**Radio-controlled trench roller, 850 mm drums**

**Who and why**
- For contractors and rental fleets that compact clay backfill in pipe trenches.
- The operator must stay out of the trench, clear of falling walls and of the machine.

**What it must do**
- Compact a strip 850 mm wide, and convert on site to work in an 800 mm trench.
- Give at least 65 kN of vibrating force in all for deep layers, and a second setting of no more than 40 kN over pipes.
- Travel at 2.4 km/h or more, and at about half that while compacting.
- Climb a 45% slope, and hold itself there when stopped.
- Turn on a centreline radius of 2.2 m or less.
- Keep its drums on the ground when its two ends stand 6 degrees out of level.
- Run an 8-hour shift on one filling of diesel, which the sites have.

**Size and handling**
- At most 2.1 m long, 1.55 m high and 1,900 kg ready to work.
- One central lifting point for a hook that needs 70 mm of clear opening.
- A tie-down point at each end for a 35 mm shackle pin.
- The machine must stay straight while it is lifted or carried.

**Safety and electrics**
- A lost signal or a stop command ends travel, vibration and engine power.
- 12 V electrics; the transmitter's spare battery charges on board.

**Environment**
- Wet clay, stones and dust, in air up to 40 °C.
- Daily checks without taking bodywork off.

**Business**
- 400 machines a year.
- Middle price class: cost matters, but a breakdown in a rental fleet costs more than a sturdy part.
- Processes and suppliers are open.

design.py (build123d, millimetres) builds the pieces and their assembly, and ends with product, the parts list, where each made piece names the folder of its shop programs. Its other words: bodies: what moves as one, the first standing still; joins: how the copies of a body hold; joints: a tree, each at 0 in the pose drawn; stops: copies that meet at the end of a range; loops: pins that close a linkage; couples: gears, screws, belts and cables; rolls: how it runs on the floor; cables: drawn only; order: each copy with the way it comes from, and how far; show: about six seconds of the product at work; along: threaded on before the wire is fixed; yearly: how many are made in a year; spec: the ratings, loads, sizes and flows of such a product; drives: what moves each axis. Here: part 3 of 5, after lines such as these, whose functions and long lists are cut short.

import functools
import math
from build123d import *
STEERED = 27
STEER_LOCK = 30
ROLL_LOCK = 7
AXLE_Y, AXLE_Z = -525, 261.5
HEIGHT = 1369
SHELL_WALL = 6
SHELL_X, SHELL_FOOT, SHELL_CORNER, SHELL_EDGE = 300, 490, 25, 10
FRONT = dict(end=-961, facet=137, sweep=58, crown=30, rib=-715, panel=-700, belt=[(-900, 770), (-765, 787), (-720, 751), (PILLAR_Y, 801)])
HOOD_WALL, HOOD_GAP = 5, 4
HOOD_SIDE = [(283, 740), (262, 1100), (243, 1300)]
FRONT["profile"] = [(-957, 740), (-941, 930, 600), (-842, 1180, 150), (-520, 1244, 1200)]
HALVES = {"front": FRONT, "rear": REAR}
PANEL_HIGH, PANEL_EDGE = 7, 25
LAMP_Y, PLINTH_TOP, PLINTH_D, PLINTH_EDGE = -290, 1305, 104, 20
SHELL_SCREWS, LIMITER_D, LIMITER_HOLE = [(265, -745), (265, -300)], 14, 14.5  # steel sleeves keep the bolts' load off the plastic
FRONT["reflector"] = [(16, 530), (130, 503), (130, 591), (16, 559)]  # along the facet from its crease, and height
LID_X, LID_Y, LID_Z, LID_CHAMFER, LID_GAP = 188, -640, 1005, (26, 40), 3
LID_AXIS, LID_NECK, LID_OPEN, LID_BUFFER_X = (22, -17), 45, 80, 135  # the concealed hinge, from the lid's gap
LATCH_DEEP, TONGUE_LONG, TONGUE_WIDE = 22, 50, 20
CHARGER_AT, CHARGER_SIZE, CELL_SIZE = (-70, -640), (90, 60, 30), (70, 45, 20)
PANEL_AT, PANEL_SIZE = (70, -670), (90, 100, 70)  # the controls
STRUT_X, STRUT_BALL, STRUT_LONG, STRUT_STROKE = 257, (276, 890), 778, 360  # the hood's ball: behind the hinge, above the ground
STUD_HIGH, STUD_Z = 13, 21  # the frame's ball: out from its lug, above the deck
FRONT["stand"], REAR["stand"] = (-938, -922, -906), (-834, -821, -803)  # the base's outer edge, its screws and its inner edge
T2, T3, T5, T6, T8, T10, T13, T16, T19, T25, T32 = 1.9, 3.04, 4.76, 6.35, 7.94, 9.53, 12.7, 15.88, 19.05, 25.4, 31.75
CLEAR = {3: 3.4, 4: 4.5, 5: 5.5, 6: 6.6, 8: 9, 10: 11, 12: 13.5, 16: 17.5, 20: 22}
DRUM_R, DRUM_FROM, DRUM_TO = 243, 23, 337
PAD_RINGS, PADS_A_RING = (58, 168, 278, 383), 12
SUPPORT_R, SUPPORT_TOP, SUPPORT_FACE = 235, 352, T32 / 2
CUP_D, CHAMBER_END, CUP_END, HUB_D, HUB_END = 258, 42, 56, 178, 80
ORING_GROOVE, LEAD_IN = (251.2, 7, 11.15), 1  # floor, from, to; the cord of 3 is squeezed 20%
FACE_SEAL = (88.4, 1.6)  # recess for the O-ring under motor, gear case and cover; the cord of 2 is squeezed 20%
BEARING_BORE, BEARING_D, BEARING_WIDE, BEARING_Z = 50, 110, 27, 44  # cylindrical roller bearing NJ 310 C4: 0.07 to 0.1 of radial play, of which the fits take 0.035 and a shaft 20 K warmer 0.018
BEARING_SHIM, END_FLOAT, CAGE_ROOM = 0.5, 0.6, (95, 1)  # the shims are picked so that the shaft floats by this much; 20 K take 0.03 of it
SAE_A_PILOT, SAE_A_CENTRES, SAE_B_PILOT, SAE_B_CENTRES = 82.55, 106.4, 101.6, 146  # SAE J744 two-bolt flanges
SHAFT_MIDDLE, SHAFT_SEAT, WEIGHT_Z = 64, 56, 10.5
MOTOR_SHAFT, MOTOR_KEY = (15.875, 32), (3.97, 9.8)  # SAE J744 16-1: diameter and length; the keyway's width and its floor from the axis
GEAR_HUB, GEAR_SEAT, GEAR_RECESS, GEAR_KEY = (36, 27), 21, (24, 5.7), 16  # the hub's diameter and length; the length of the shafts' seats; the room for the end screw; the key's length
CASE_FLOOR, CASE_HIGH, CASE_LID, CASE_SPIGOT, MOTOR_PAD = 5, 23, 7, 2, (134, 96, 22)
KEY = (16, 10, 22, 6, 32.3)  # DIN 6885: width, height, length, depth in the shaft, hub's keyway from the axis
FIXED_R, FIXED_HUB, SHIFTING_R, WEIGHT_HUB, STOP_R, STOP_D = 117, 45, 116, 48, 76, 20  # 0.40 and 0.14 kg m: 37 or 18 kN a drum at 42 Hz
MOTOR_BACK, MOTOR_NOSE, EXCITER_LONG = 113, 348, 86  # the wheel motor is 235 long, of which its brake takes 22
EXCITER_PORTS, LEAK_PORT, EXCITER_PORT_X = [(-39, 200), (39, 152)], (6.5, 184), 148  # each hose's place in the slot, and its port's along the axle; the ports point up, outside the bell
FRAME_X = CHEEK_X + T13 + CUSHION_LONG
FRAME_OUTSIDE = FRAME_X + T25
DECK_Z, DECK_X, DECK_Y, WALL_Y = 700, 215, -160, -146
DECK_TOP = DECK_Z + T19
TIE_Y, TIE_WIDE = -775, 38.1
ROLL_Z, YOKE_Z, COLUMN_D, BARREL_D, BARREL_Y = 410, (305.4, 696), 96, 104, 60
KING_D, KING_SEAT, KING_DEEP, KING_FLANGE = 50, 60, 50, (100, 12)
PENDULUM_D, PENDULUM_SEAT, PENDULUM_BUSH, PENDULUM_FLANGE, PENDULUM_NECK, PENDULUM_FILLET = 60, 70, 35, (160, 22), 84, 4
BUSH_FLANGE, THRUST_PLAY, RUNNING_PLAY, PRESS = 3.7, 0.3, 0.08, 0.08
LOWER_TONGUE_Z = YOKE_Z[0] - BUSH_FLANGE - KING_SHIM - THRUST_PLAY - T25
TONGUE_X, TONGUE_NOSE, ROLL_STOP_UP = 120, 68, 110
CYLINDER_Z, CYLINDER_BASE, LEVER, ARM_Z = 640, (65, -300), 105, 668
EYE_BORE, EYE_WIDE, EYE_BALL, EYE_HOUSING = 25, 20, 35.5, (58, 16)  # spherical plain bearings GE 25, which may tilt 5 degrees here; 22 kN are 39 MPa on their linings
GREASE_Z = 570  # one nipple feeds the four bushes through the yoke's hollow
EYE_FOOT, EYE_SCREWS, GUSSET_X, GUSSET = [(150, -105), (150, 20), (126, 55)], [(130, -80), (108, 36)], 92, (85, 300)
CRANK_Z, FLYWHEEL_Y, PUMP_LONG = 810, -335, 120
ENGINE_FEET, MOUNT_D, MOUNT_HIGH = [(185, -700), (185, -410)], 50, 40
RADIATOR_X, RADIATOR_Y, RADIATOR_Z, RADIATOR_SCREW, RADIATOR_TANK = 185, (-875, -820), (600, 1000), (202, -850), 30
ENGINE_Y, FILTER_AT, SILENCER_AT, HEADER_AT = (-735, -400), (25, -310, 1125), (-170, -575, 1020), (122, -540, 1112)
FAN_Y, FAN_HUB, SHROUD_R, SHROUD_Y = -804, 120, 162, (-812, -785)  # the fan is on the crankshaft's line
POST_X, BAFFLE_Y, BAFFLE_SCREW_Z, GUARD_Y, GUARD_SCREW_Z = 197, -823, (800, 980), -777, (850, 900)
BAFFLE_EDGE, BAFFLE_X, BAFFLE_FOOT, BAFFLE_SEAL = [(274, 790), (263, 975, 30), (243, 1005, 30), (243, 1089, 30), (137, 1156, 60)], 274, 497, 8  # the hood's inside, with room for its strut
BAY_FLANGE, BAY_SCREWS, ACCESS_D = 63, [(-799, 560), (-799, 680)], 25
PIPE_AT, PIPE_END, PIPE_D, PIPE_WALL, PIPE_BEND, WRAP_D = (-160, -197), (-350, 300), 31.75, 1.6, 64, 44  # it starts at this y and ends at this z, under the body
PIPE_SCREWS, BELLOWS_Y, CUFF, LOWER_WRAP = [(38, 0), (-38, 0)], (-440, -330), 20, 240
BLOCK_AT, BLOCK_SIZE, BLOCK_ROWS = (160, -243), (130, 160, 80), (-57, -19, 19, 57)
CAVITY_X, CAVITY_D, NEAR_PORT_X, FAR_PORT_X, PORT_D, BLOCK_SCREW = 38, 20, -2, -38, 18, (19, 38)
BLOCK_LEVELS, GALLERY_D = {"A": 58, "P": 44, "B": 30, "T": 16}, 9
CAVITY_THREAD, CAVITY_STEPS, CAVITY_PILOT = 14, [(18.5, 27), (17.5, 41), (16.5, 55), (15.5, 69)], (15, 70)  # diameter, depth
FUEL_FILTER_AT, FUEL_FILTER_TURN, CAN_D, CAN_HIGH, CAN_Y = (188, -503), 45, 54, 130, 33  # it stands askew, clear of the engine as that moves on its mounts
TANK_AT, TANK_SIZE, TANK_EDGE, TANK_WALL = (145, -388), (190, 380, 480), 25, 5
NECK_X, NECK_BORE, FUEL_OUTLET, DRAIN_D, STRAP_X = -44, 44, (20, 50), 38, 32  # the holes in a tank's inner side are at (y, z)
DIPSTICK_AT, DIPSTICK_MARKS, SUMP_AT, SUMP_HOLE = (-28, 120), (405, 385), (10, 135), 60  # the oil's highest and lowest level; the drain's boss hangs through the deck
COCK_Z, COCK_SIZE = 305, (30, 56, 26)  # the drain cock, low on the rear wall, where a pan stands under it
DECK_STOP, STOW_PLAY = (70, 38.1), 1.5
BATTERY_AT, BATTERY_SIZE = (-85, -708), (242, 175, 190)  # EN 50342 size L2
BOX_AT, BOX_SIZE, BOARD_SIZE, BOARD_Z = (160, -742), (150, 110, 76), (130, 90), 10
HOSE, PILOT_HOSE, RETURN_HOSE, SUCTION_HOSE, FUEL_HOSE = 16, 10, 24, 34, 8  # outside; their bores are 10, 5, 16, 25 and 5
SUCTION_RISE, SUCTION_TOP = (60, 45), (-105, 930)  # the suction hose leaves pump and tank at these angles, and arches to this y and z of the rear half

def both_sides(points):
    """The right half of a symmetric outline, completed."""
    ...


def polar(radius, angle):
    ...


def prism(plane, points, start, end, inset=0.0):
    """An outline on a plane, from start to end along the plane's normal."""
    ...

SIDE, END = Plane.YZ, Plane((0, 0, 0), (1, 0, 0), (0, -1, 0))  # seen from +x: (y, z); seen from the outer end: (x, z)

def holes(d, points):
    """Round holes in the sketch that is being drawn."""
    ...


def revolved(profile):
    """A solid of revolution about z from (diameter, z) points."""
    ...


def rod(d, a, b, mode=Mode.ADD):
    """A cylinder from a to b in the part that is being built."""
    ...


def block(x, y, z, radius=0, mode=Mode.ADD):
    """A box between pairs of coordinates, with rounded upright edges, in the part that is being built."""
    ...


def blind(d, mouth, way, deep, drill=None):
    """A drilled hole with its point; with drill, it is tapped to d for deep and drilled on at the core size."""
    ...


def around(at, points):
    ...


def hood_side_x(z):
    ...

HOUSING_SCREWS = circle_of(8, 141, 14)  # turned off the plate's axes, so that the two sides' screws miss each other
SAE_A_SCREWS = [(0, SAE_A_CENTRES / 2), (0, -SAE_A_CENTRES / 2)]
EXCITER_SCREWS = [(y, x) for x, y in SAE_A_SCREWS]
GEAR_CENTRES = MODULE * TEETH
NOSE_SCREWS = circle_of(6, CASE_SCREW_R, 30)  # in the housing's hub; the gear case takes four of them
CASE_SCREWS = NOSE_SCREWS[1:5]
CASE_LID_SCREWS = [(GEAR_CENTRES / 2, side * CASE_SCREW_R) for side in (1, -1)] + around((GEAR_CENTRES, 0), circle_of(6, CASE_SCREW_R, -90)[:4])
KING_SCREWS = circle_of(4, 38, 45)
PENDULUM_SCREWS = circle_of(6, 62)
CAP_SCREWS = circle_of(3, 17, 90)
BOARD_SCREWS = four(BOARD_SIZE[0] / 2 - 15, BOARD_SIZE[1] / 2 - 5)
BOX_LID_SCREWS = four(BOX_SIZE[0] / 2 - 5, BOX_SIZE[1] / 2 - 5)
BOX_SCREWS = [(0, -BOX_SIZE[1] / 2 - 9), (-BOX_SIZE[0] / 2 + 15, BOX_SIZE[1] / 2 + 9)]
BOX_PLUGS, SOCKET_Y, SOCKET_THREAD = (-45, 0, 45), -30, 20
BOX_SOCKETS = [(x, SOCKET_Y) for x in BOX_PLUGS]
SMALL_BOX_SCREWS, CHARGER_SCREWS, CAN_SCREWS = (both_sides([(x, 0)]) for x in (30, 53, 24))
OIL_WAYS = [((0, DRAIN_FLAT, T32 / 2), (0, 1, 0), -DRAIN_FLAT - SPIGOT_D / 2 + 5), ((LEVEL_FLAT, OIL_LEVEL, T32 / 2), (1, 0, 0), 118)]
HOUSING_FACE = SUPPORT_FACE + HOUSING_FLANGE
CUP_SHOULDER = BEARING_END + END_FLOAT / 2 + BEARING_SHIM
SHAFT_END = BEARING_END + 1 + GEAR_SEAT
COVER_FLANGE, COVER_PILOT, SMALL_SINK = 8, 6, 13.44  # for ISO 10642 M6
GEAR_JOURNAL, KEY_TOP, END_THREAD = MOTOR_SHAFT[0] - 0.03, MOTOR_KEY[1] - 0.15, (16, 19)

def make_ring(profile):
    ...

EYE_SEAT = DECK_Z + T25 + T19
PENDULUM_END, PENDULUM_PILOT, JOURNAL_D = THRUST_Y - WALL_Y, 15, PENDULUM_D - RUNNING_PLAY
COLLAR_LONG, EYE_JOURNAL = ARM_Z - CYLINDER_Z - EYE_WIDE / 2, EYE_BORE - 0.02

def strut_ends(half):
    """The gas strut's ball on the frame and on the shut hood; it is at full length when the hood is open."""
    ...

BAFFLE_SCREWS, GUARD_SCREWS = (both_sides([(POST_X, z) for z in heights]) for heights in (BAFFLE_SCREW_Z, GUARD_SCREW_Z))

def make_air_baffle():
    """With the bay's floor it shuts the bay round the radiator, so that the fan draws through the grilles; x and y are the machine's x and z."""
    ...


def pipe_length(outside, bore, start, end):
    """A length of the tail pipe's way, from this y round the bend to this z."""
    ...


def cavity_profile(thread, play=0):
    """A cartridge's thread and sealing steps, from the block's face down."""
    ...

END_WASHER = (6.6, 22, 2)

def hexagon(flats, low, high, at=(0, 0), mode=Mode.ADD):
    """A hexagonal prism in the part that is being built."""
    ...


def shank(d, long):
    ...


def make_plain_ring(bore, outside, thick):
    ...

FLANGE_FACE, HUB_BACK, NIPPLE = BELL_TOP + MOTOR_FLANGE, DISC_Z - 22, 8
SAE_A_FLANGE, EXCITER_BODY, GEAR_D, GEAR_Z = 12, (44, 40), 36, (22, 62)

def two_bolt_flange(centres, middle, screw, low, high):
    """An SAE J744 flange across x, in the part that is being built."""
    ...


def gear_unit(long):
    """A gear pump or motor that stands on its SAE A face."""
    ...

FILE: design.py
EXCITER_FACE = HUB_END + CASE_HIGH + MOTOR_PAD[2]

SHOULDER_D, GEAR_SHOULDER = 20, GEAR_SEAT - MOTOR_SHAFT[1]


def make_exciter_motor():
    """x points up, to its two working ports and its leak-oil port."""
    with BuildPart() as motor:
        add(gear_unit(EXCITER_LONG))
        rod(SHOULDER_D + 0.1, (0, 0, -COVER_PILOT), (0, 0, GEAR_Z[0]), Mode.SUBTRACT)
        rod(GEAR_D + 0.1, (0, 0, GEAR_Z[0] - 0.05), (0, 0, GEAR_Z[1] + 0.05), Mode.SUBTRACT)
        for (_, z), d in [*[(port, HOSE) for port in EXCITER_PORTS], (LEAK_PORT, PILOT_HOSE + 2)]:
            rod(d, *[(x, GEAR_CENTRES - EXCITER_PORT_X, z - EXCITER_FACE) for x in (30, EXCITER_BODY[0] + NIPPLE)])
    return motor.part


def make_exciter_rotor():
    long, wide = MOTOR_SHAFT[1], MOTOR_KEY[0]
    with BuildPart() as rotor:
        rod(GEAR_JOURNAL, (0, 0, -long), (0, 0, GEAR_SHOULDER))
        rod(SHOULDER_D, (0, 0, GEAR_SHOULDER), (0, 0, GEAR_Z[0]))
        rod(GEAR_D, (0, 0, GEAR_Z[0]), (0, 0, GEAR_Z[1]))
        block((0, KEY_TOP), (0.015 - wide / 2, wide / 2 - 0.015), (2 - long, 2 - long + GEAR_KEY))
        blind(6, (0, 0, -long), (0, 0, 1), END_THREAD[0], (5, END_THREAD[1]))
    return rotor.part


def make_fitting(d, long, flats, high, bore, spout):
    """A nipple: its thread points to -z."""
    with BuildPart() as fitting:
        rod(d, (0, 0, -long), (0, 0, spout))
        hexagon(flats, 0, high)
        rod(bore, (0, 0, -long), (0, 0, spout), Mode.SUBTRACT)
    return fitting.part


def make_grease_nipple():
    with BuildPart() as nipple:
        add(revolved([(0, -5.5), (8, -5.5), (8, 0), (4.8, 0), (4.8, 6), (6.5, 8), (4.5, 10.5), (0, 10.5)]))
        hexagon(9, 0, 3)
    return nipple.part


SWITCH_HIGH = 32


def make_switch():
    """A pressure or temperature switch with its socket; the thread points to -z."""
    with BuildPart() as switch:
        add(revolved([(0, -8), (10, -8), (10, 0), (17, 0), (17, 20), (12, 20), (12, SWITCH_HIGH), (0, SWITCH_HIGH)]))
        hexagon(19, 0, 8)
    return switch.part


def make_buffer(d, high, screw, stud, deep):
    """Rubber between two plates: a stud below, a tapped hole above."""
    with BuildPart() as buffer:
        add(revolved([(0, -stud), (screw, -stud), (screw, 0), (d, 0), (d, 3), (d - 4, high / 2, high), (d, high - 3), (d, high), (screw, high), (screw, high - deep), (0, high - deep)]))
    return buffer.part


# ---- Steering cylinders; x runs from the base's eye along the cylinder

BORE, ROD_D, BARREL, STROKE_ROOM, ROD_LONG, CYLINDER_PORTS = 40, 22, (50, 23, 208), (37.5, 172.5), 211, (45, 90)


def make_eye_ball():
    with BuildPart() as ball:
        Sphere(EYE_BALL / 2)
        Cylinder(EYE_BALL, EYE_WIDE, mode=Mode.INTERSECT)
        Hole(EYE_BORE / 2)
    return ball.part


def make_cylinder_barrel():
    d, start, end = BARREL
    with BuildPart() as barrel:
        Cylinder(EYE_HOUSING[0] / 2, EYE_HOUSING[1])
        rod(d, (start, 0, 0), (end, 0, 0))
        for x in CYLINDER_PORTS:
            rod(16, (x, 0, 0), (x, d / 2 + NIPPLE, 0))
        rod(9, (CYLINDER_PORTS[1], d / 2 + 2, 0), (STROKE_ROOM[1], d / 2 + 2, 0))  # the pipe to the rod's side
        rod(BORE, (STROKE_ROOM[0], 0, 0), (STROKE_ROOM[1], 0, 0), Mode.SUBTRACT)
        rod(ROD_D + 0.1, (STROKE_ROOM[1], 0, 0), (end, 0, 0), Mode.SUBTRACT)
        Sphere(EYE_BALL / 2 + 0.03, mode=Mode.SUBTRACT)
    return barrel.part


def make_cylinder_rod():
    """The origin is its eye."""
    with BuildPart() as piston:
        Cylinder(EYE_HOUSING[0] / 2, EYE_HOUSING[1])
        rod(ROD_D, (-ROD_LONG, 0, 0), (-BARREL[1], 0, 0))
        rod(BORE - 0.1, (-ROD_LONG, 0, 0), (30 - ROD_LONG, 0, 0))
        Sphere(EYE_BALL / 2 + 0.03, mode=Mode.SUBTRACT)
    return piston.part


# ---- Engine bay; these units are drawn where they stand in the half

ENGINE_SEAT, FOOT_THICK, BRACKET_THICK = DECK_TOP + MOUNT_HIGH, 12, 6
PUMP_FACE = Plane((0, FLYWHEEL_Y, CRANK_Z), (1, 0, 0), (0, 1, 0))
SAE_B_SCREWS, SAE_B_FLANGE, GEAR_PUMP_LONG = [(SAE_B_CENTRES / 2, 0), (-SAE_B_CENTRES / 2, 0)], 15, 101
FILTER_FACE = Plane((0, ENGINE_Y[1], FILTER_AT[2] - 90), (1, 0, 0), (0, 1, 0))
FILTER_SCREWS = [(45, 0), (-45, 0)]
MANIFOLD_FACE = Plane((-105, SILENCER_AT[1], SILENCER_AT[2] + 72), (0, 1, 0), (-1, 0, 0))
MANIFOLD_SCREWS = [(38, 0), (-38, 0)]
STARTER, ALTERNATOR = (-128, 870), (120, 990)
PRESSURE_FACE, COOLANT_FACE = Plane((105, -445, 905), (0, 1, 0), (1, 0, 0)), Plane((75, -470, 1020), (0, 1, 0), (1, 0, 0))
RADIATOR_PORT_X, WATER_Z, COOLER_Z = RADIATOR_X - RADIATOR_TANK / 2, (750, 975), 930
OIL_HEAT_FACE = Plane((RADIATOR_PORT_X, RADIATOR_Y[1], WATER_Z[0]), (1, 0, 0), (0, 1, 0))
HEADER_FACE, HEADER_SIZE, HEADER_SCREWS = Plane(HEADER_AT), (70, 120, 85), [(-20, 70), (-20, -70)]
BAFFLE_FACE, GUARD_FACE = END.offset(-BAFFLE_Y), Plane((0, GUARD_Y, 0), (-1, 0, 0), (0, 1, 0))
GLOW_RELAY, THROTTLE = (95, -590, 1035), (130, -585, 962)  # the middle of each one's plug
BRAKE_FACE, BRAKE_VALVE, BRAKE_SCREWS = Plane((-60, -255, 800), (0, -1, 0), (-1, 0, 0)), (36, 60, 34), [(0, 18), (0, -18)]  # on the travel pump's charge and case ports


def make_engine():
    front, back = ENGINE_Y
    with BuildPart() as engine:
        block((-95, 95), (front + 15, back - 20), (640, 740), 25)  # sump
        block((-105, 105), ENGINE_Y, (740, 940), 8)  # crankcase
        block((-75, 75), ENGINE_Y, (940, 1060), 8)  # cylinders
        block((-85, 85), ENGINE_Y, (1060, 1120), 8)  # head
        block((-55, 55), (front + 20, back - 15), (1120, 1158), 25)  # rocker cover
        block((-100, 110), (front - 28, front + 10), (745, 990), 8)  # gear case
        block((100, 150), (front + 120, back - 70), (870, 945), 8)  # injection pump
        block((MANIFOLD_FACE.origin.X, -80), (front + 35, back - 25), (1068, 1116), 6)  # exhaust manifold
        block((80, 120), (front + 45, back - 25), (1070, HEADER_AT[2]), 6)  # inlet manifold
        block((70, GLOW_RELAY[0]), (GLOW_RELAY[1] - 15, GLOW_RELAY[1] + 15), (GLOW_RELAY[2] - 15, GLOW_RELAY[2] + 15), 3)
        rod(38, THROTTLE, (THROTTLE[0], THROTTLE[1] - 35, THROTTLE[2]))  # the solenoid that pulls the governor from idle to 3000 rpm
        rod(310, (0, back, CRANK_Z), (0, FLYWHEEL_Y, CRANK_Z))  # flywheel housing
        rod(90, (STARTER[0], back - 165, STARTER[1]), (STARTER[0], back + 10, STARTER[1]))
        rod(104, (ALTERNATOR[0], front - 25, ALTERNATOR[1]), (ALTERNATOR[0], front + 105, ALTERNATOR[1]))
        rod(76, (100, front + 130, 800), (185, front + 130, 800))  # oil filter
        rod(34, (-90, front - 10, WATER_Z[0]), (-RADIATOR_X - 3, front - 10, WATER_Z[0]))  # water pump's inlet
        rod(FAN_HUB, (0, front - 20, CRANK_Z), (0, FAN_Y - 8, CRANK_Z))  # pulley and the fan's hub
        for angle in range(0, 360, 60):
            with Locations(Pos(0, FAN_Y, CRANK_Z) * Rot(0, angle, 0) * Pos(0, 0, 100) * Rot(0, 0, 16)):
                Box(56, 3, 98)
        for x, y in both_sides(ENGINE_FEET):
            block(sorted((x * 0.5, x * 1.12)), (y - 25, y + 25), (ENGINE_SEAT, ENGINE_SEAT + FOOT_THICK), 8)
            rod(CLEAR[10], (x, y, ENGINE_SEAT), (x, y, ENGINE_SEAT + FOOT_THICK), Mode.SUBTRACT)
        for face, d, points, deep in ((PUMP_FACE, SAE_B_PILOT, [(0, 0)], 12), (PUMP_FACE, 12, SAE_B_SCREWS, 24), (FILTER_FACE, 8, FILTER_SCREWS, 18), (MANIFOLD_FACE, 8, MANIFOLD_SCREWS, 18),
                                      (PRESSURE_FACE, 10, [(0, 0)], 12), (COOLANT_FACE, 10, [(0, 0)], 12), (HEADER_FACE, 6, HEADER_SCREWS, 14)):
            for x, y in points:
                rod(d, face.from_local_coords((x, y, 0)), face.from_local_coords((x, y, -deep)), Mode.SUBTRACT)
    return engine.part


BRAKE_ON_PUMP = PUMP_FACE.location.inverse() * BRAKE_FACE.location
INLET_OUT, INLET_SPOUT = 18, 28  # the gear pump's inlet elbow: its corner behind the cover, and its spout
CHARGE_X, CHARGE_TOP, CHARGE_PORTS, CHARGE_NIPPLE = -22, 80, (104, 86), 20  # the charge pump's suction line, over the pumps' axis; its elbow on the travel pump, and on the gear pump
LEAK_INLET = (-28, 75)  # the case's second port, underneath


def charge_elbow(z, way):
    """It stands on a pump, whose y points down, in the part that is being built."""
    rod(RETURN_HOSE + 2, (CHARGE_X, 0, z), (CHARGE_X, -CHARGE_TOP - RETURN_HOSE / 2, z))
    rod(RETURN_HOSE - 2, (CHARGE_X, -CHARGE_TOP, z), (CHARGE_X, -CHARGE_TOP, z + way * CHARGE_NIPPLE))


def make_travel_pump():
    """It stands on its SAE B face, and y points down; the gear pump is flanged to its back."""
    with BuildPart() as pump:
        rod(SAE_B_PILOT - RUNNING_PLAY, (0, 0, -9), (0, 0, 0))
        two_bolt_flange(SAE_B_CENTRES, 120, 12, 0, SAE_B_FLANGE)
        block((-60, 60), (-65, 60), (SAE_B_FLANGE, PUMP_LONG - 20), 15)
        block((-63, 63), (-50, 50), (PUMP_LONG - 20, PUMP_LONG), 15)
        rod(44, (-55, -82, 45), (55, -82, 45))  # the two control coils
        charge_elbow(CHARGE_PORTS[0], 1)
        rod(PILOT_HOSE + 2, *[(LEAK_INLET[0], y, LEAK_INLET[1]) for y in (0, 60 + NIPPLE)])
        rod(SAE_A_PILOT, (0, 0, PUMP_LONG), (0, 0, PUMP_LONG - 8), Mode.SUBTRACT)
        for x, y in EXCITER_SCREWS:
            rod(10, (x, y, PUMP_LONG), (x, y, PUMP_LONG - 18), Mode.SUBTRACT)
        with Locations([BRAKE_ON_PUMP * Pos(x, y) for x, y in BRAKE_SCREWS]):
            Hole(6 / 2, 15)
    return pump.part


def make_brake_valve():
    """y points up, to its coil; the brakes' hoses leave its -x side."""
    wide, high, thick = BRAKE_VALVE
    with BuildPart() as valve:
        block((-wide / 2, wide / 2), (-high / 2, high / 2), (0, thick), 2)
        rod(thick - 2, (0, high / 2, thick / 2), (0, high / 2 + COIL_HIGH, thick / 2))
        with Locations([(x, y, thick) for x, y in BRAKE_SCREWS]):
            Hole(CLEAR[6] / 2)
    return valve.part


INLET_CORNER = Vector(0, 0, GEAR_PUMP_LONG + INLET_OUT)
INLET_WAY = Vector(0, 0, 1).rotate(Axis.X, SUCTION_RISE[0])


def make_gear_pump():
    """Two sections on one shaft. Their common inlet in the rear cover has a second port, which feeds the travel pump's charge pump."""
    with BuildPart() as pump:
        add(gear_unit(GEAR_PUMP_LONG))
        rod(SUCTION_HOSE, (0, 0, GEAR_PUMP_LONG), INLET_CORNER)
        with Locations(INLET_CORNER):
            Sphere(SUCTION_HOSE / 2 + 1)
        rod(SUCTION_HOSE - 2, INLET_CORNER, INLET_CORNER + INLET_WAY * INLET_SPOUT)
        charge_elbow(CHARGE_PORTS[1], -1)
    return pump.part


INTAKE_AT, INTAKE_D = (104, -375, 1091), 36


def make_air_filter():
    """Cover and element come out toward -x, over the exhaust."""
    (middle, y, z), back = FILTER_AT, ENGINE_Y[1]
    with BuildPart() as cleaner:
        rod(128, (middle - 130, y, z), (middle + 130, y, z))
        rod(138, (middle - 130, y, z), (middle - 85, y, z))
        rod(INTAKE_D, (INTAKE_AT[0], y, INTAKE_AT[2]), INTAKE_AT)
        block((-60, 60), (back, back + BRACKET_THICK), (z - 104, z + 20))
        block((-25, 25), (back, y), (z - 30, z + 20))
        for x, _ in FILTER_SCREWS:
            rod(CLEAR[8], (x, back, FILTER_FACE.origin.Z), (x, back + 10, FILTER_FACE.origin.Z), Mode.SUBTRACT)
    return cleaner.part


def make_silencer():
    x, y, z = SILENCER_AT
    face, mouth = MANIFOLD_FACE.origin, (PIPE_AT[0], BELLOWS_Y[0] + CUFF, z)
    with BuildPart() as silencer:
        rod(110, (x, y - 130, z), (x, y + 130, z))
        block((face.X - BRACKET_THICK, face.X), (y - 52, y + 52), (face.Z - 22, face.Z + 22))
        block((x - 15, face.X - BRACKET_THICK), (y - 20, y + 20), (z + 30, face.Z + 18), 8)
        rod(PIPE_D, (PIPE_AT[0], y, z), mouth)
        rod(PIPE_D - 2 * PIPE_WALL, (PIPE_AT[0], y + 100, z), mouth, Mode.SUBTRACT)
        for u, _ in MANIFOLD_SCREWS:
            rod(CLEAR[8], (face.X, y + u, face.Z), (face.X - 10, y + u, face.Z), Mode.SUBTRACT)
    return silencer.part


def make_bellows():
    """It takes up the engine's movement on its mounts."""
    long, cuff = BELLOWS_Y[1] - BELLOWS_Y[0], PIPE_D + 5
    return make_ring([(PIPE_D, 0), (cuff, 0), (cuff, CUFF), (WRAP_D + 2, CUFF + 4), (WRAP_D + 2, long - CUFF - 4), (cuff, long - CUFF), (cuff, long), (PIPE_D, long)])


def make_pipe_wrap():
    with BuildPart() as wrap:
        add(pipe_length(WRAP_D, PIPE_D, BELLOWS_Y[1] + 5, DECK_TOP + 20))
    return wrap.part


def make_radiator():
    """A cross-flow core between two side tanks; its shroud rings the fan, and its posts carry baffle and guard."""
    (front, back), (low, high), (x, y), core = RADIATOR_Y, RADIATOR_Z, RADIATOR_SCREW, RADIATOR_X - RADIATOR_TANK
    cowl = lambda wall: [(back - 4, low + 5 + 3 * wall), (SHROUD_Y[0] - wall, low + 50), (SHROUD_Y[0] - wall, high - 5 - wall), (back - 4, high - 5 - wall)]
    with BuildPart() as radiator:
        add(prism(SIDE, cowl(0), -core, core))
        rod(2 * SHROUD_R + 4, (0, back, CRANK_Z), (0, SHROUD_Y[1], CRANK_Z))
        add(prism(SIDE, cowl(2), 2 - core, core - 2), mode=Mode.SUBTRACT)
        rod(2 * SHROUD_R, (0, back, CRANK_Z), (0, SHROUD_Y[1], CRANK_Z), Mode.SUBTRACT)
        block((-core, core), (front + 4, back - 4), (low + 5, high - 5))
        for side in (1, -1):
            block(sorted((side * (core - 1), side * RADIATOR_X)), RADIATOR_Y, RADIATOR_Z)
            block(sorted((side * core, side * (POST_X + 10))), (BAFFLE_Y, back), (BAFFLE_SCREW_Z[0] - 20, high))
        block((-x - 12, x + 12), (y - 20, y + 20), (DECK_TOP, DECK_TOP + BRACKET_THICK), 6)
        for u, v in both_sides([RADIATOR_SCREW]):
            rod(CLEAR[8], (u, v, DECK_TOP), (u, v, DECK_TOP + BRACKET_THICK), Mode.SUBTRACT)
        for face, points, long in ((BAFFLE_FACE, BAFFLE_SCREWS, 22), (GUARD_FACE, GUARD_SCREWS, GUARD_Y - back)):
            for u, v in points:
                rod(14, face.from_local_coords((u, v, 0)), face.from_local_coords((u, v, -long)))
                rod(6, face.from_local_coords((u, v, 0)), face.from_local_coords((u, v, -18)), Mode.SUBTRACT)
        rod(10, OIL_HEAT_FACE.origin, OIL_HEAT_FACE.offset(-12).origin, Mode.SUBTRACT)
    return radiator.part


def make_baffle_seal():
    """It grips the baffle's edge, and the hood shuts on it."""
    (x, z), grip = BAFFLE_EDGE[0], 2 * BAFFLE_SEAL
    edge = both_sides([(x, z - 2 * grip), *BAFFLE_EDGE[1:]])
    with BuildPart() as seal:
        add(prism(Plane.XY, edge, -3, T2 + 3))
        add(prism(Plane.XY, edge, -3, T2 + 3, grip), mode=Mode.SUBTRACT)
        block((-SHELL_X, SHELL_X), (0, z), (-3, T2 + 3), mode=Mode.SUBTRACT)
        add(make_air_baffle(), mode=Mode.SUBTRACT)
    return seal.part


def make_blanking_plug():
    """It is pushed up into the bay's floor, whose underside is z = 0."""
    return make_ring([(0, -2), (ACCESS_D + 6, -2), (ACCESS_D + 6, 0), (ACCESS_D + 0.3, 0), (ACCESS_D + 0.3, T2), (ACCESS_D + 2, T2), (ACCESS_D - 3, T2 + 4), (0, T2 + 4)])


def make_header_tank():
    """The coolant's highest point, 77 over the cylinder head."""
    with BuildPart() as tank:
        add(make_eared_box(HEADER_SIZE, HEADER_SCREWS, 6))
        rod(44, (0, 25, HEADER_SIZE[2]), (0, 25, HEADER_SIZE[2] + 18))
    return tank.part


def make_fuel_filter():
    with BuildPart() as cans:
        block((-31, 31), (-CAN_Y, CAN_Y), (0, BRACKET_THICK), 6)
        block((-10, 10), (-CAN_Y, CAN_Y), (CAN_HIGH - 25, CAN_HIGH - 5))
        with Locations((0, CAN_Y), (0, -CAN_Y)):
            add(revolved([(0, 0), (CAN_D, 0), (CAN_D, CAN_HIGH, 8), (0, CAN_HIGH)]))
        with Locations([(x, y, BRACKET_THICK) for x, y in CAN_SCREWS]):
            Hole(CLEAR[6] / 2, BRACKET_THICK)
    return cans.part


def make_eared_box(size, screws, screw):
    """A unit that is screwed down by its ears."""
    with BuildPart() as unit:
        block((-size[0] / 2, size[0] / 2), (-size[1] / 2, size[1] / 2), (0, size[2]), 4)
        for x, y in screws:
            reach = screw + 1
            block((min(x - reach, 0), max(x + reach, 0)), (min(y - reach, 0), max(y + reach, 0)), (0, BRACKET_THICK), 3)
            rod(CLEAR[screw], (x, y, 0), (x, y, BRACKET_THICK), Mode.SUBTRACT)
    return unit.part


DIVIDER_SIZE, SMALL_BOX_SIZE, COIL_HIGH, NIPPLE_HIGH = (100, 90, 70), (44, 40, 60), 50, 26


def make_cartridge(coils):
    with BuildPart() as valve:
        body = cavity_profile(CAVITY_THREAD - 1, 0.1)
        add(revolved([(0, body[-1][1]), *body[::-1], (16, 0), (16, 28 + coils * COIL_HIGH), (0, 28 + coils * COIL_HIGH)]))
        hexagon(24, 0, 12)
        for level in BLOCK_LEVELS.values():  # the oil passes round it between its seals
            add(Pos(0, 0, level - BLOCK_SIZE[2] - 3.5) * make_plain_ring(10, CAVITY_D, 7), mode=Mode.SUBTRACT)
        for k in range(coils):
            rod(35, (0, 0, 14 + k * COIL_HIGH), (0, 0, 12 + (k + 1) * COIL_HIGH))
    return valve.part


# ---- Tanks and electrics

CAP_HIGH, BOX_WALL, BOX_LID = 26, 3, 4
FUEL_ELBOW, OIL_ELBOW, SUMP_ELBOW, LEAK_BRANCH = (16, 20), (35, 35), (22, 20), 25  # out from the face, and along the hose
BOSS_HIGH, BOSS_THREAD, NECK_THREAD, FILTER_HEAD = 10, 33, 64, (84, 48)
POLES = [(-95, 62), (95, 62)]


def barb(hole):
    """A rubber stem that is tight in the tank's wall and spreads behind it, from its tip to the outer face."""
    return [(hole - 3, -TANK_WALL - 8), (hole + 2.5, -TANK_WALL - 1), (hole + 2.5, -TANK_WALL), (hole + 0.6, -TANK_WALL), (hole + 0.6, 0)]


def make_tank_cap():
    return make_ring([(0, -TANK_WALL - 8), *barb(NECK_BORE), (58, 0), (58, CAP_HIGH - 4), (52, CAP_HIGH), (0, CAP_HIGH)])


def elbow(size, d, bore, deep):
    """An elbow on z = 0 whose nipple points along y, in the part that is being built."""
    out, long = size
    rod(d, (0, 0, 0), (0, 0, out + d / 2 + 1))
    rod(d - 2, (0, 0, out), (0, long, out))
    rod(bore, (0, 0, -deep), (0, 0, out + bore / 2 + 0.5), Mode.SUBTRACT)
    rod(bore - 0.2, (0, 0, out), (0, long, out), Mode.SUBTRACT)


def make_fuel_outlet():
    with BuildPart() as outlet:
        add(revolved([(0, -TANK_WALL - 8), *barb(DRAIN_D), (DRAIN_D + 8, 0), (DRAIN_D + 8, 4), (0, 4)]))
        elbow(FUEL_ELBOW, 11, 5, TANK_WALL + 8)
    return outlet.part


def make_boss(hole, thread):
    """Its flange is spin-welded to the tank's wall."""
    return make_ring([(thread, -TANK_WALL - 3), (hole, -TANK_WALL - 3), (hole, 0), (hole + 12, 0), (hole + 12, BOSS_HIGH), (thread, BOSS_HIGH)])


def make_oil_elbow(bore, size=OIL_ELBOW, branch=0):
    """With a branch it is a tee, whose second nipple points along -x."""
    with BuildPart() as fitting:
        rod(BOSS_THREAD, (0, 0, -16), (0, 0, 0))
        hexagon(41, 0, 10)
        if branch:
            rod(PILOT_HOSE, (0, 0, size[0]), (-branch, 0, size[0]))
        elbow(size, bore + 7, bore, 16)
        if branch:
            rod(PILOT_HOSE / 2, (0, 0, size[0]), (-branch, 0, size[0]), Mode.SUBTRACT)
    return fitting.part


def make_dipstick():
    """Two grooves mark the highest and the lowest level."""
    marks = [level - TANK_SIZE[2] - BOSS_HIGH for level in DIPSTICK_MARKS[::-1]]
    blade = [(d, z + up) for z in marks for d, up in ((6, -1), (4, 0), (6, 1))]
    return make_ring([(0, marks[0] - 50), (6, marks[0] - 50), *blade, (6, -14), (BOSS_THREAD, -14), (BOSS_THREAD, 0), (44, 0), (44, 16, 3), (0, 16)])


COCK_BORE, COCK_NIPPLE = 12, 14  # from the wall


def make_drain_cock():
    """y points up, to the hose; the spout and its cap point down, and the handle lies on its face."""
    _, high, thick = COCK_SIZE
    with BuildPart() as cock:
        add(make_eared_box(COCK_SIZE, CAN_SCREWS, 6))
        rod(HOSE, (0, 0, COCK_BORE), (0, high / 2 + COCK_NIPPLE, COCK_BORE))
        rod(20, (0, 0, COCK_BORE), (0, -high / 2 - 22, COCK_BORE))
        block((-15, 15), (-4, 4), (thick, thick + 8), 3)
    return cock.part


def make_return_filter():
    """Its element hangs in the tank; filler and breather are in its head."""
    d, high = FILTER_HEAD
    return make_ring([(0, -220), (NECK_THREAD - 4, -220, 8), (NECK_THREAD - 4, -16), (NECK_THREAD, -16), (NECK_THREAD, 0), (d, 0), (d, high - 10), (d - 14, high - 10), (d - 14, high, 3), (0, high)])


def make_foam(size):
    with BuildPart() as strip:
        Box(*size, align=(Align.CENTER, Align.CENTER, Align.MAX))
    return strip.part


def make_battery():
    wide, long, high = BATTERY_SIZE
    with BuildPart() as battery:
        block((-wide / 2, wide / 2), (-long / 2, long / 2), (0, high), 6)
        fillet(battery.edges().group_by(Axis.Z)[-1], 5.5)
        for x, y in POLES:
            rod(18, (x, y, high), (x, y, high + 16))
    return battery.part


def make_enclosure():
    wide, long, high = BOX_SIZE
    with BuildPart() as case:
        add(make_eared_box(BOX_SIZE, BOX_SCREWS, 6))
        block((BOX_WALL - wide / 2, wide / 2 - BOX_WALL), (BOX_WALL - long / 2, long / 2 - BOX_WALL), (BOX_WALL, high), mode=Mode.SUBTRACT)
        for points, d, top, deep in ((BOX_LID_SCREWS, 4, high, 11), (BOARD_SCREWS, 3, BOARD_Z, 7)):
            for x, y in points:
                rod(2.2 * d, (x, y, BOX_WALL), (x, y, top))
                rod(d, (x, y, top - deep), (x, y, top), Mode.SUBTRACT)
    return case.part


def make_enclosure_lid():
    wide, long, _ = BOX_SIZE
    with BuildPart() as lid:
        with BuildSketch():
            RectangleRounded(wide, long, 4)
            holes(CLEAR[4], BOX_LID_SCREWS)
            holes(SOCKET_THREAD, BOX_SOCKETS)
        extrude(amount=BOX_LID)
    return lid.part


# ---- Fittings of the hoods

LAMP_D, LAMP_FOOT, LENS_Z, LAMP_CAP, LATCH_BODY = 90, 100, 30, 10, 18
LAMP_HIGH = HEIGHT - PLINTH_TOP
LAMP_LIPS = [[(70, z), (70, z - 3), (74, z - 3), (74, z - 5), (0, z - 5)] for z in (LENS_Z, LAMP_HIGH - LAMP_CAP)]  # each part latches in the one below
LAMP_GASKET, GASKET_ROOM = (20, 50, 2), 1.6  # squeezed 20% round the hole in the roof
LAMP_BASE = [(9, -18), (16, -18), (16, GASKET_ROOM), (56, GASKET_ROOM), (56, 0), (LAMP_FOOT, 0), (LAMP_FOOT, LENS_Z - 10, 4), (LAMP_D - 6, LENS_Z), *LAMP_LIPS[0], (0, 10), (9, 10)]
LAMP_LENS = [*LAMP_LIPS[0][::-1], (LAMP_D - 8, LENS_Z), (LAMP_D - 10, LAMP_HIGH - LAMP_CAP), *LAMP_LIPS[1]]
LAMP_TOP = [*LAMP_LIPS[1][::-1], (LAMP_D - 4, LAMP_HIGH - LAMP_CAP), (LAMP_D - 6, LAMP_HIGH, 4), (0, LAMP_HIGH)]
LATCH_HOUSING = [(11.1, -LATCH_BODY), (16, -LATCH_BODY), (16, 0), (24, 0), (23, 4), (13.1, 4), (13.1, 0), (11.1, 0)]
OUTLET_BODY = [(0, -45), (24, -45), (24, 0), (32, 0), (32, 3), (29, 3), (28, 6), (0, 6)]


def make_latch_insert():
    with BuildPart() as insert:
        add(revolved([(0, -LATCH_DEEP), (13, -LATCH_DEEP), (13, -LATCH_BODY - 0.1), (11, -LATCH_BODY - 0.1), (11, 0.1), (13, 0.1), (13, 4), (0, 4)]))
        block((-4, 4), (-4, 4), (-LATCH_DEEP - T3 + 0.3, -LATCH_DEEP))
        rod(5, (0, 0, -LATCH_DEEP - T3), (0, 0, -LATCH_DEEP + 10), Mode.SUBTRACT)
        block((-4, 4), (-0.8, 0.8), (0, 4), mode=Mode.SUBTRACT)
    return insert.part


PISTON_AT, PISTON_LONG = 380, 15  # along the gas strut's rod, from its ball


def ball_socket(side):
    """A socket at the origin that opens toward this side of z, in the part that is being built."""
    rod(18, (0, 0, -8 * side), (0, 0, 5 * side))
    Sphere(5.05, mode=Mode.SUBTRACT)
    rod(8.8, (0, 0, 0), (0, 0, 5 * side), Mode.SUBTRACT)


def make_strut_stud():
    with BuildPart() as stud:
        Sphere(5)
        add(Pos(0, 0, -STUD_HIGH) * revolved([*shank(8, 9), (8, 4), (7.6, STUD_HIGH - 3), (0, STUD_HIGH - 3)]))
        hexagon(13, -STUD_HIGH, 4 - STUD_HIGH)
    return stud.part


def make_strut_rod():
    with BuildPart() as piston:
        rod(8, (7, 0, 0), (PISTON_AT, 0, 0))
        rod(15.9, (PISTON_AT, 0, 0), (PISTON_AT + PISTON_LONG, 0, 0))
        ball_socket(-1)
    return piston.part


def make_strut_tube():
    end = PISTON_AT - STRUT_LONG
    with BuildPart() as tube:
        rod(12, (-7, 0, 0), (-15, 0, 0))
        rod(18, (-15, 0, 0), (end - 10, 0, 0))
        rod(16, (end + STRUT_STROKE + PISTON_LONG, 0, 0), (end, 0, 0), Mode.SUBTRACT)
        rod(8.1, (end, 0, 0), (end - 10, 0, 0), Mode.SUBTRACT)
        ball_socket(1)
    return tube.part


def strut_wall(half):
    """At the upper ball; z points square to the hood's side panel. And how far away that is."""
    (x0, z0), (x1, z1) = HOOD_SIDE[:2]
    normal, ball = Vector(z1 - z0, 0, x0 - x1).normalized(), strut_ends(half)[1]
    return Plane(ball, (0, 1, 0), normal), (hood_side_x(ball.Z) + PANEL_HIGH - HOOD_WALL - ball.X) * normal.X


def make_strut_plate():
    wall = strut_wall(FRONT)[1]
    with BuildPart() as plate:
        Sphere(5)
        add(revolved([(0, 3), (7.6, 3), (7.6, 6.5), (14, wall - 3), (0, wall - 3)]))
        block((-30, 30), (-25, 25), (wall - 3, wall), 6)
    return plate.part


CELL_Z = CHARGER_SIZE[2] - 14


def make_spare_battery():
    with BuildPart() as cell:
        block(*[(-size / 2, size / 2) for size in CELL_SIZE[:2]], (CELL_Z, CELL_Z + CELL_SIZE[2]), 3)
    return cell.part


def make_charger():
    with BuildPart() as charger:
        add(make_eared_box(CHARGER_SIZE, CHARGER_SCREWS, 6))
        for side in (1, -1):  # the catches
            block(sorted(side * (CELL_SIZE[0] / 2 + x) for x in (-2, 3)), (-10, 10), (CELL_Z, CELL_Z + CELL_SIZE[2] + 2))
        add(make_spare_battery(), mode=Mode.SUBTRACT)
    return charger.part


def make_control_panel():
    """Stop button, key switch, and a display for the warning lamps and the hours."""
    high = PANEL_SIZE[2]
    with BuildPart() as panel:
        add(make_eared_box(PANEL_SIZE, CHARGER_SCREWS, 6))
        with Locations((-20, -22, high)):
            add(revolved([(0, 0), (22, 0), (22, 16), (40, 16), (40, 28, 6), (0, 28)]))
        rod(28, (24, -22, high), (24, -22, high + 8))
        block((22.5, 25.5), (-33, -11), (high, high + 30))
        block((-36, 36), (8, 42), (high, high + 3), 3)
    return panel.part


def make_edge_buffer():
    """It grips the bulkhead's top edge, which is at z = 0."""
    with BuildPart() as buffer:
        block((-20, 20), (-SHELL_WALL - 5, 3), (-12, HOOD_GAP))
        block((-20, 20), (-SHELL_WALL, 0), (-12, 0), mode=Mode.SUBTRACT)
    return buffer.part


def make_lid_buffer():
    with BuildPart() as buffer:
        block((-25, 25), (-1.5, 1.5), (0, LID_GAP))
    return buffer.part


LEAF_Z = -HOOD_WALL - LID_AXIS[1]  # the skin's inside, over the hinge's axis


def make_hinge_leaf():
    """The origin is on the axis, which is x; a lug under the leaf stops the neck."""
    with BuildPart() as leaf:
        block((-45, 45), (-18, 14), (LEAF_Z - 3, LEAF_Z))
        for x in (-45, 20):
            rod(16, (x, 0, 0), (x + 25, 0, 0))
            block((x, x + 25), (-8, 8), (0, LEAF_Z))
        rod(8, (-20, 0, 0), (20, 0, 0))
        face = around(polar(2.5, 180 - LID_OPEN), [polar(r, 270 - LID_OPEN) for r in (12, 18)])
        add(prism(SIDE, [*face, (face[1][0], LEAF_Z), (face[0][0], LEAF_Z)], -15, 15))
    return leaf.part


def make_hinge_neck():
    with BuildPart() as neck:
        with BuildSketch(SIDE.offset(-19.8)):
            Circle(LID_NECK)
            Circle(LID_NECK - 5, mode=Mode.SUBTRACT)
            Polygon((2.5, LEAF_Z), (-60, LEAF_Z), (-60, -60), (2.5, -60), align=None, mode=Mode.INTERSECT)
            Rectangle(5, LID_NECK - 1, align=(Align.CENTER, Align.MAX))
            Circle(8)
            Circle(4.03, mode=Mode.SUBTRACT)
        extrude(amount=39.6)
        block((-45, 45), (-LID_NECK - 30, 5 - LID_NECK), (LEAF_Z - 3, LEAF_Z))
    return neck.part


# ---- Where each copy stands, in the order of assembly
# Screws are class 10.9, and those in tapped holes are set with thread locker

COPIES, BODIES, JOINS, ORDER = {}, {"front frame": []}, [], []
JOINTS, STOPS, LOOPS, COUPLES, DRIVES, WHEELS = [], [], [], [], [], []
HALF = {"front": Location(), "rear": Rot(0, 0, 180 + STEERED)}
AXLE = {1: Pos(0, AXLE_Y, AXLE_Z) * SIDE.location, -1: Pos(0, AXLE_Y, AXLE_Z) * Rot(0, 0, 180) * SIDE.location}
FLIP, UP, FAR = Rot(180, 0, 0), (0, 0, 1), 1200


def point(frame, *at):
    return [round(v, 3) for v in (frame * Pos(*at)).position]


def way(frame, local=UP):
    return [round(v, 6) for v in (frame * Pos(*local)).position - frame.position]


def at(points, z=0):
    return [Pos(x, y, z) for x, y in points]


def enter(piece, body, *places):
    """Enters copies of a piece, and gives their names."""
    known = COPIES.setdefault(piece, [])
    names = [f"{piece}-{len(known) + k + 1}" for k in range(len(places))]
    known += places
    BODIES.setdefault(body, []).extend(names)
    return names

def bring(steps, names, frame, *moves):
    """A step of the order: the moves lead from the place outward, in the frame."""
    path = [way(frame, move) for move in moves]
    travel = round(math.hypot(*path[0]), 2)
    steps.append({"put": names, **({"path": path} if moves[1:] else {"from": [round(v / travel, 6) for v in path[0]], "travel": travel})})


def put(steps, piece, body, frame, places=(Location(),), *moves, **joins):
    """Enters copies and brings them in, from the frame's +z if no moves are given; joins: kind=[copies]."""
    names = enter(piece, body, *[frame * place for place in places])
    bring(steps, names, frame, *(moves or [(0, 0, FAR)]))
    JOINS.extend([name, other, kind] for kind, others in joins.items() for other in others for name in names)
    return names


def screw(steps, piece, body, frame, points, z=0):
    return put(steps, piece, body, frame, at(points, z), (0, 0, 110))


def built(steps, name, inner, frame, *moves):
    """Brings in what was built aside."""
    steps.append({"group": name, "steps": inner})
    bring(steps, [f"@{name}"], frame, *(moves or [(0, 0, FAR)]))


def hinge(name, on, frame, moves=None, **words):
    """A joint about a frame's z."""
    JOINTS.append({"name": name, "type": "hinge", "on": on, "moves": moves or name, "at": point(frame, 0, 0, 0), "axis": way(frame), **words})


def side_name(which, side):
    return "left" if (side > 0) == (which == "front") else "right"


def deck_stops():
    """Each faces its tank or the battery with its +y side."""
    tank, battery = (TANK_SIZE[0] + T6) / 2 + STOW_PLAY, (BATTERY_SIZE[1] + T6) / 2 + STOW_PLAY
    places = [(side * TANK_AT[0] + out * tank, TANK_AT[1] + 100 * (side != out), 90 * out) for side in (1, -1) for out in (1, -1)]
    places += [(BATTERY_AT[0] + x, BATTERY_AT[1] + out * battery, 90 + 90 * out) for x, out in ((-75, -1), (25, 1))]
    return [Pos(x, y, DECK_TOP) * Rot(0, 0, turn) for x, y, turn in places]


def weld_frame(steps, which):
    body, half, title = f"{which} frame", HALF[which], which.title()
    wall = put(steps, f"{title} wall", body, half, [END.offset(-WALL_Y).location])
    plates = [put(steps, "Side plate", body, half, [SIDE.offset(x).location], (math.copysign(300, x), 0, 0), weld=wall) for x in (FRAME_X, -FRAME_OUTSIDE)]
    sides = sum(plates, [])
    put(steps, "Frame tie", body, half, [Pos(0, TIE_Y, DECK_Z - T25)], weld=sides)
    for plate, turn, side in zip(plates, (0, 180), (1, -1)):
        put(steps, "Outrigger", body, half, [Pos(side * x, y, SHELL_FOOT - T13) * Rot(0, 0, turn) for x, y in SHELL_SCREWS], (side * 200, 0, 0), weld=plate)
    if which == "front":
        put(steps, "Roll stop", body, half, [Pos(0, 0, ROLL_Z + ROLL_STOP_UP - T25)], weld=wall)
    else:
        put(steps, "Cylinder anchor", body, half, [Pos(0, 0, ARM_Z)], weld=wall)
        put(steps, "Lower tongue", body, half, [Pos(0, 0, LOWER_TONGUE_Z)], (0, 400, 0), weld=wall)
        tongue = put(steps, "Upper tongue", body, half, [Pos(0, 0, DECK_Z)], weld=wall)
    deck = put(steps, f"{title} deck", body, half, [Pos(0, 0, DECK_Z)], weld=sides + wall + ([] if which == "front" else tongue))
    put(steps, "Strut lug", body, half, [Pos(STRUT_X - STUD_HIGH - T10, strut_ends(HALVES[which])[0].Y, DECK_TOP) * SIDE.location], weld=deck)
    if which == "rear":
        put(steps, "Deck stop", body, half, deck_stops(), weld=deck)


def join_frames(steps):
    pin = Plane((0, WALL_Y, ROLL_Z), (1, 0, 0), (0, 1, 0)).location
    put(steps, "Pendulum pin", "front frame", pin)
    screw(steps, "Cap screw M16x45", "front frame", pin, PENDULUM_SCREWS, PENDULUM_FLANGE[1])
    aside = []
    yoke = put(aside, "Yoke", "yoke", Location())
    for bush, mouth in (("King bush", Pos(0, 0, YOKE_Z[0])), ("King bush", Pos(0, 0, YOKE_Z[1]) * FLIP),
                        ("Pendulum bush", Pos(0, -BARREL_Y, ROLL_Z) * Rot(-90, 0, 0)), ("Pendulum bush", Pos(0, BARREL_Y, ROLL_Z) * Rot(90, 0, 0))):
        put(aside, bush, "yoke", mouth, [Location()], (0, 0, -100), press=yoke)
    screw(aside, "Grease nipple", "yoke", Plane((-COLUMN_D / 2, 0, GREASE_Z), (0, 1, 0), (-1, 0, 0)).location, [(0, 0)])
    built(steps, "yoke", aside, pin)
    put(steps, "Pendulum cap", "front frame", pin, [Pos(0, 0, PENDULUM_END)])
    screw(steps, "Cap screw M12x35", "front frame", pin, CAP_SCREWS, PENDULUM_END + T13)
    hinge("pendulum", "front frame", pin, "yoke", range=[-ROLL_LOCK, ROLL_LOCK], holds_by="load")
    STOPS.extend({"joint": "pendulum", "at": angle, "between": [*yoke, "Roll stop-1"]} for angle in (-ROLL_LOCK, ROLL_LOCK))
    aside, rear = [], HALF["rear"]
    weld_frame(aside, "rear")
    built(steps, "rear frame", aside, rear, (0, -FAR, 0))
    put(steps, "King shim", "rear frame", rear, [Pos(0, 0, LOWER_TONGUE_Z + T25)], (200, 0, 0))
    for face in (Pos(0, 0, DECK_Z + T25), Pos(0, 0, LOWER_TONGUE_Z) * FLIP):
        put(steps, "King pin", "rear frame", rear * face, [Location()], (0, 0, 150))
        screw(steps, "Cap screw M12x35", "rear frame", rear * face, KING_SCREWS, KING_FLANGE[1])
    fit_lifting_eye(steps)
    hinge("steer", "yoke", Pos(0, 0, ROLL_Z), "rear frame", range=[-STEER_LOCK - STEERED, STEER_LOCK - STEERED])
    for side in (1, -1):
        fit_cylinder(steps, side)
    # Both cylinders, on their own pump's 3.4 L/min, at 140 bar and at the relief valve's 175, with their least lever of 87 to 96; their stroke ends at full lock. One of the two is named
    DRIVES.append({"joint": "steer", "by": ["Cylinder barrel-1", "Cylinder rod-1"], "rated": 2700, "peak": 3350, "speed": 15})


def fit_lifting_eye(steps):
    body, frame, aside = "rear frame", HALF["rear"] * Pos(0, 0, EYE_SEAT), []
    eye = put(aside, "Lifting eye", body, frame, [END.offset(-T25 / 2).location])
    for side, foot in ((1, Pos(0, 0, -T19)), (-1, Rot(0, 180, 0))):
        foot = put(aside, "Eye foot", body, frame, [foot], (0, 0, -100), weld=eye)
        put(aside, "Eye gusset", body, frame, [Pos(side * (GUSSET_X + T13 / 2) - T13 / 2, -T25 / 2, 0) * SIDE.location], (0, -100, 100), weld=eye + foot)
    built(steps, "lifting eye", aside, frame)
    screw(steps, "Cap screw M16x40", body, frame, both_sides(EYE_SCREWS))


def cylinder_frame(side):
    """At the base's eye, x toward the rod's eye; and the length between them."""
    base, eye = Vector(*point(HALF["rear"], side * CYLINDER_BASE[0], CYLINDER_BASE[1], CYLINDER_Z)), Vector(-side * LEVER, 0, CYLINDER_Z)
    return Plane(base, eye - base, UP).location, (eye - base).length


def fit_cylinder(steps, side):
    frame, long = cylinder_frame(side)
    barrel, piston = (f"{side_name('rear', side)} {part}" for part in ("barrel", "rod"))
    ends = [("rear frame", frame * Pos(0, 0, ARM_Z - CYLINDER_Z) * FLIP), ("yoke", frame * Pos(long, 0, ARM_Z - CYLINDER_Z) * FLIP)]
    for body, end in ends:
        put(steps, "Cylinder pin", body, end, [Location()], (0, 0, 60))
    pair = enter("Cylinder barrel", barrel, frame * Rot(90 - 90 * side, 0, 0)) + enter("Cylinder rod", piston, frame * Pos(long, 0, 0))
    balls = [enter("Eye ball", body, end * Pos(0, 0, ARM_Z - CYLINDER_Z))[0] for body, end in ends]
    bring(steps, pair + balls, frame, (0, 0, -(EYE_WIDE + BARREL[0]) / 2 - 1), (80 - long, 0, 0), (0, 0, -500))
    for body, end in ends:
        put(steps, "Keeper washer", body, end, [Pos(0, 0, COLLAR_LONG + EYE_WIDE)], (0, 0, 60))
        put(steps, "Cap screw M10x20", body, end, [Pos(0, 0, COLLAR_LONG + EYE_WIDE + 2.5)], (0, 0, 60))
    hinge(barrel, "rear frame", frame, range=[-5, 5])
    JOINTS.append({"name": piston, "type": "slide", "on": barrel, "moves": piston, "at": point(frame, 0, 0, 0), "axis": way(frame, (1, 0, 0)),
                   "range": [round(room + ROD_LONG - less - long, 2) for room, less in zip(STROKE_ROOM, (0, 30))]})
    LOOPS.append({"between": [piston, "yoke"], "at": point(frame, long, 0, 0), "axis": list(UP)})


def fit_gear(steps, body, shoulder):
    """On a shaft whose end points along the frame's z from its shoulder, with the key on +x."""
    gear = put(steps, "Exciter gear", body, shoulder, [Pos(0, 0, GEAR_HUB[1]) * FLIP], (0, 0, 100))
    seat = GEAR_HUB[1] - GEAR_RECESS[1]
    screw(steps, "End washer", body, shoulder, [(0, 0)], seat)
    screw(steps, "Button screw M6x16", body, shoulder, [(0, 0)], seat + END_WASHER[2])
    return gear


def fit_gear_case(steps, which, face):
    """The motor and its gear are built on the cover, which then goes on the case; gives the motor's two parts."""
    body, turning, rotor, aside = f"{which} frame", f"{which} exciter", f"{which} exciter motor", []
    put(steps, "Gear case", body, face)
    driven = fit_gear(steps, turning, face * Pos(0, 0, SHAFT_END - GEAR_SEAT - HUB_END) * Rot(0, 0, 180))
    rim = face * Pos(0, 0, CASE_HIGH)
    pad = rim * Pos(GEAR_CENTRES, 0, MOTOR_PAD[2])
    screw(steps, "Case seal", body, rim, [(0, 0)], -FACE_SEAL[1] / 2)
    put(aside, "Gear cover", body, rim)
    screw(aside, "Face seal", body, pad, [(0, 0)], -FACE_SEAL[1] / 2)
    motor = enter("Exciter motor", body, pad * Rot(0, 0, 90)) + enter("Exciter motor shaft", rotor, pad * Rot(0, 0, 180))
    bring(aside, motor, pad, (0, 0, 200))
    screw(aside, "Cap screw M10x25", body, pad, SAE_A_SCREWS, SAE_A_FLANGE)
    driver = fit_gear(aside, rotor, pad * Rot(0, 0, 180) * Pos(0, 0, GEAR_SHOULDER) * FLIP)
    built(steps, rotor, aside, rim)
    screw(steps, "Countersunk screw M6x40", body, rim, CASE_SCREWS, CASE_LID)
    screw(steps, "Countersunk screw M6x20", body, rim, CASE_LID_SCREWS, CASE_LID)
    hinge(rotor, body, pad)
    COUPLES.append({"follows": rotor, "drive": turning, "ratio": -1, "between": driver + driven})
    return motor


def fit_exciter(steps, which):
    body, turning, shifting = f"{which} frame", f"{which} exciter", f"{which} shifting weight"
    frame, aside, hub = HALF[which] * AXLE[1] * Rot(0, 0, 180), [], []
    shaft = put(aside, "Exciter shaft", turning, frame)
    weight = put(hub, "Shifting weight", shifting, frame, [Pos(0, 0, -T19 / 2)])
    put(hub, "Weight bush", shifting, frame, [Pos(0, 0, 0.2 - WEIGHT_Z)], (0, 0, -100), press=weight)
    built(aside, shifting, hub, frame)
    put(aside, "Key", turning, frame, [Pos(SHAFT_SEAT / 2 - KEY[3], 0, side * (WEIGHT_Z + T25 / 2)) for side in (1, -1)], (200, 0, 0))
    fixed = [put(aside, "Fixed weight", turning, frame, [Pos(0, 0, z)], (0, 0, math.copysign(200, z)))[0] for z in (WEIGHT_Z, -WEIGHT_Z - T25)]
    pin = put(aside, "Stop pin", turning, frame, [Pos(-STOP_R, 0, -35)], press=fixed)
    put(aside, "Gear key", turning, frame, [Pos(KEY_TOP - MOTOR_KEY[0], 0, SHAFT_END - GEAR_SEAT / 2)], (200, 0, 0))
    for end in (frame, frame * FLIP):
        put(aside, "Bearing spacer", turning, end, [Pos(0, 0, WEIGHT_Z + T25)])
        inner, outer = enter("Bearing inner ring", turning, end * Pos(0, 0, BEARING_Z)), enter("Bearing outer ring", body, end * Pos(0, 0, BEARING_Z + END_FLOAT / 2))
        bring(aside, inner + outer, end, (0, 0, 200))
        JOINS.append([*inner, *shaft, "press"])
    built(steps, turning, aside, frame)
    for side, outer in zip((1, -1), BODIES[body][-2:]):
        axle, aside = HALF[which] * AXLE[side], []
        housing = put(aside, "Exciter housing", body, axle, press=[outer])
        put(aside, "Bearing shim", body, axle, [Pos(0, 0, CUP_SHOULDER - BEARING_SHIM)], (0, 0, -100))
        put(aside, "O-ring", body, axle, [Pos(0, 0, sum(ORING_GROOVE[1:]) / 2)], (0, 0, -50), press=housing)  # it is stretched into its groove
        built(steps, f"{which} {side_name(which, side)} housing", aside, axle)
        screw(steps, "Cap screw M12x40", body, axle, HOUSING_SCREWS, HOUSING_FACE)
        face = axle * Pos(0, 0, HUB_END)
        screw(steps, "Face seal", body, face, [(0, 0)], -FACE_SEAL[1] / 2)
        if side > 0:
            motor = fit_gear_case(steps, which, face)
        else:
            put(steps, "Exciter cover", body, face)
            screw(steps, "Countersunk screw M6x20", body, face, NOSE_SCREWS, COVER_FLANGE)
    for mouth, inward, _ in OIL_WAYS:
        screw(steps, "Oil plug", body, HALF[which] * AXLE[1] * Pos(0, 0, -SUPPORT_FACE) * Plane(mouth, z_dir=-Vector(inward)).location, [(0, 0)])
    hinge(turning, body, frame)
    hinge(shifting, turning, frame, range=[-180, 0], holds_by="load")
    STOPS.extend({"joint": shifting, "at": angle, "between": weight + pin} for angle in (-180, 0))
    # 11 cm3, geared 1:1; the two motors run in series, and the same way round, on their own pump's 29 L/min, so each has half of 140 and of 175 bar
    DRIVES.append({"joint": turning, "by": motor, "rated": 11, "peak": 13.5, "speed": 42 * 360})


def weld_pads(steps, body, frame, shell, rings):
    for k in range(2 * PADS_A_RING):
        places = [Plane((DRUM_R, 0, z), (0, 1, 0), (1, 0, 0)).location for z in rings if PAD_RINGS.index(z) % 2 == k % 2]
        if places:
            put(steps, "Pad", body, frame * Rot(0, 0, k * 180 / PADS_A_RING), places, (300, 0, 0), weld=shell)
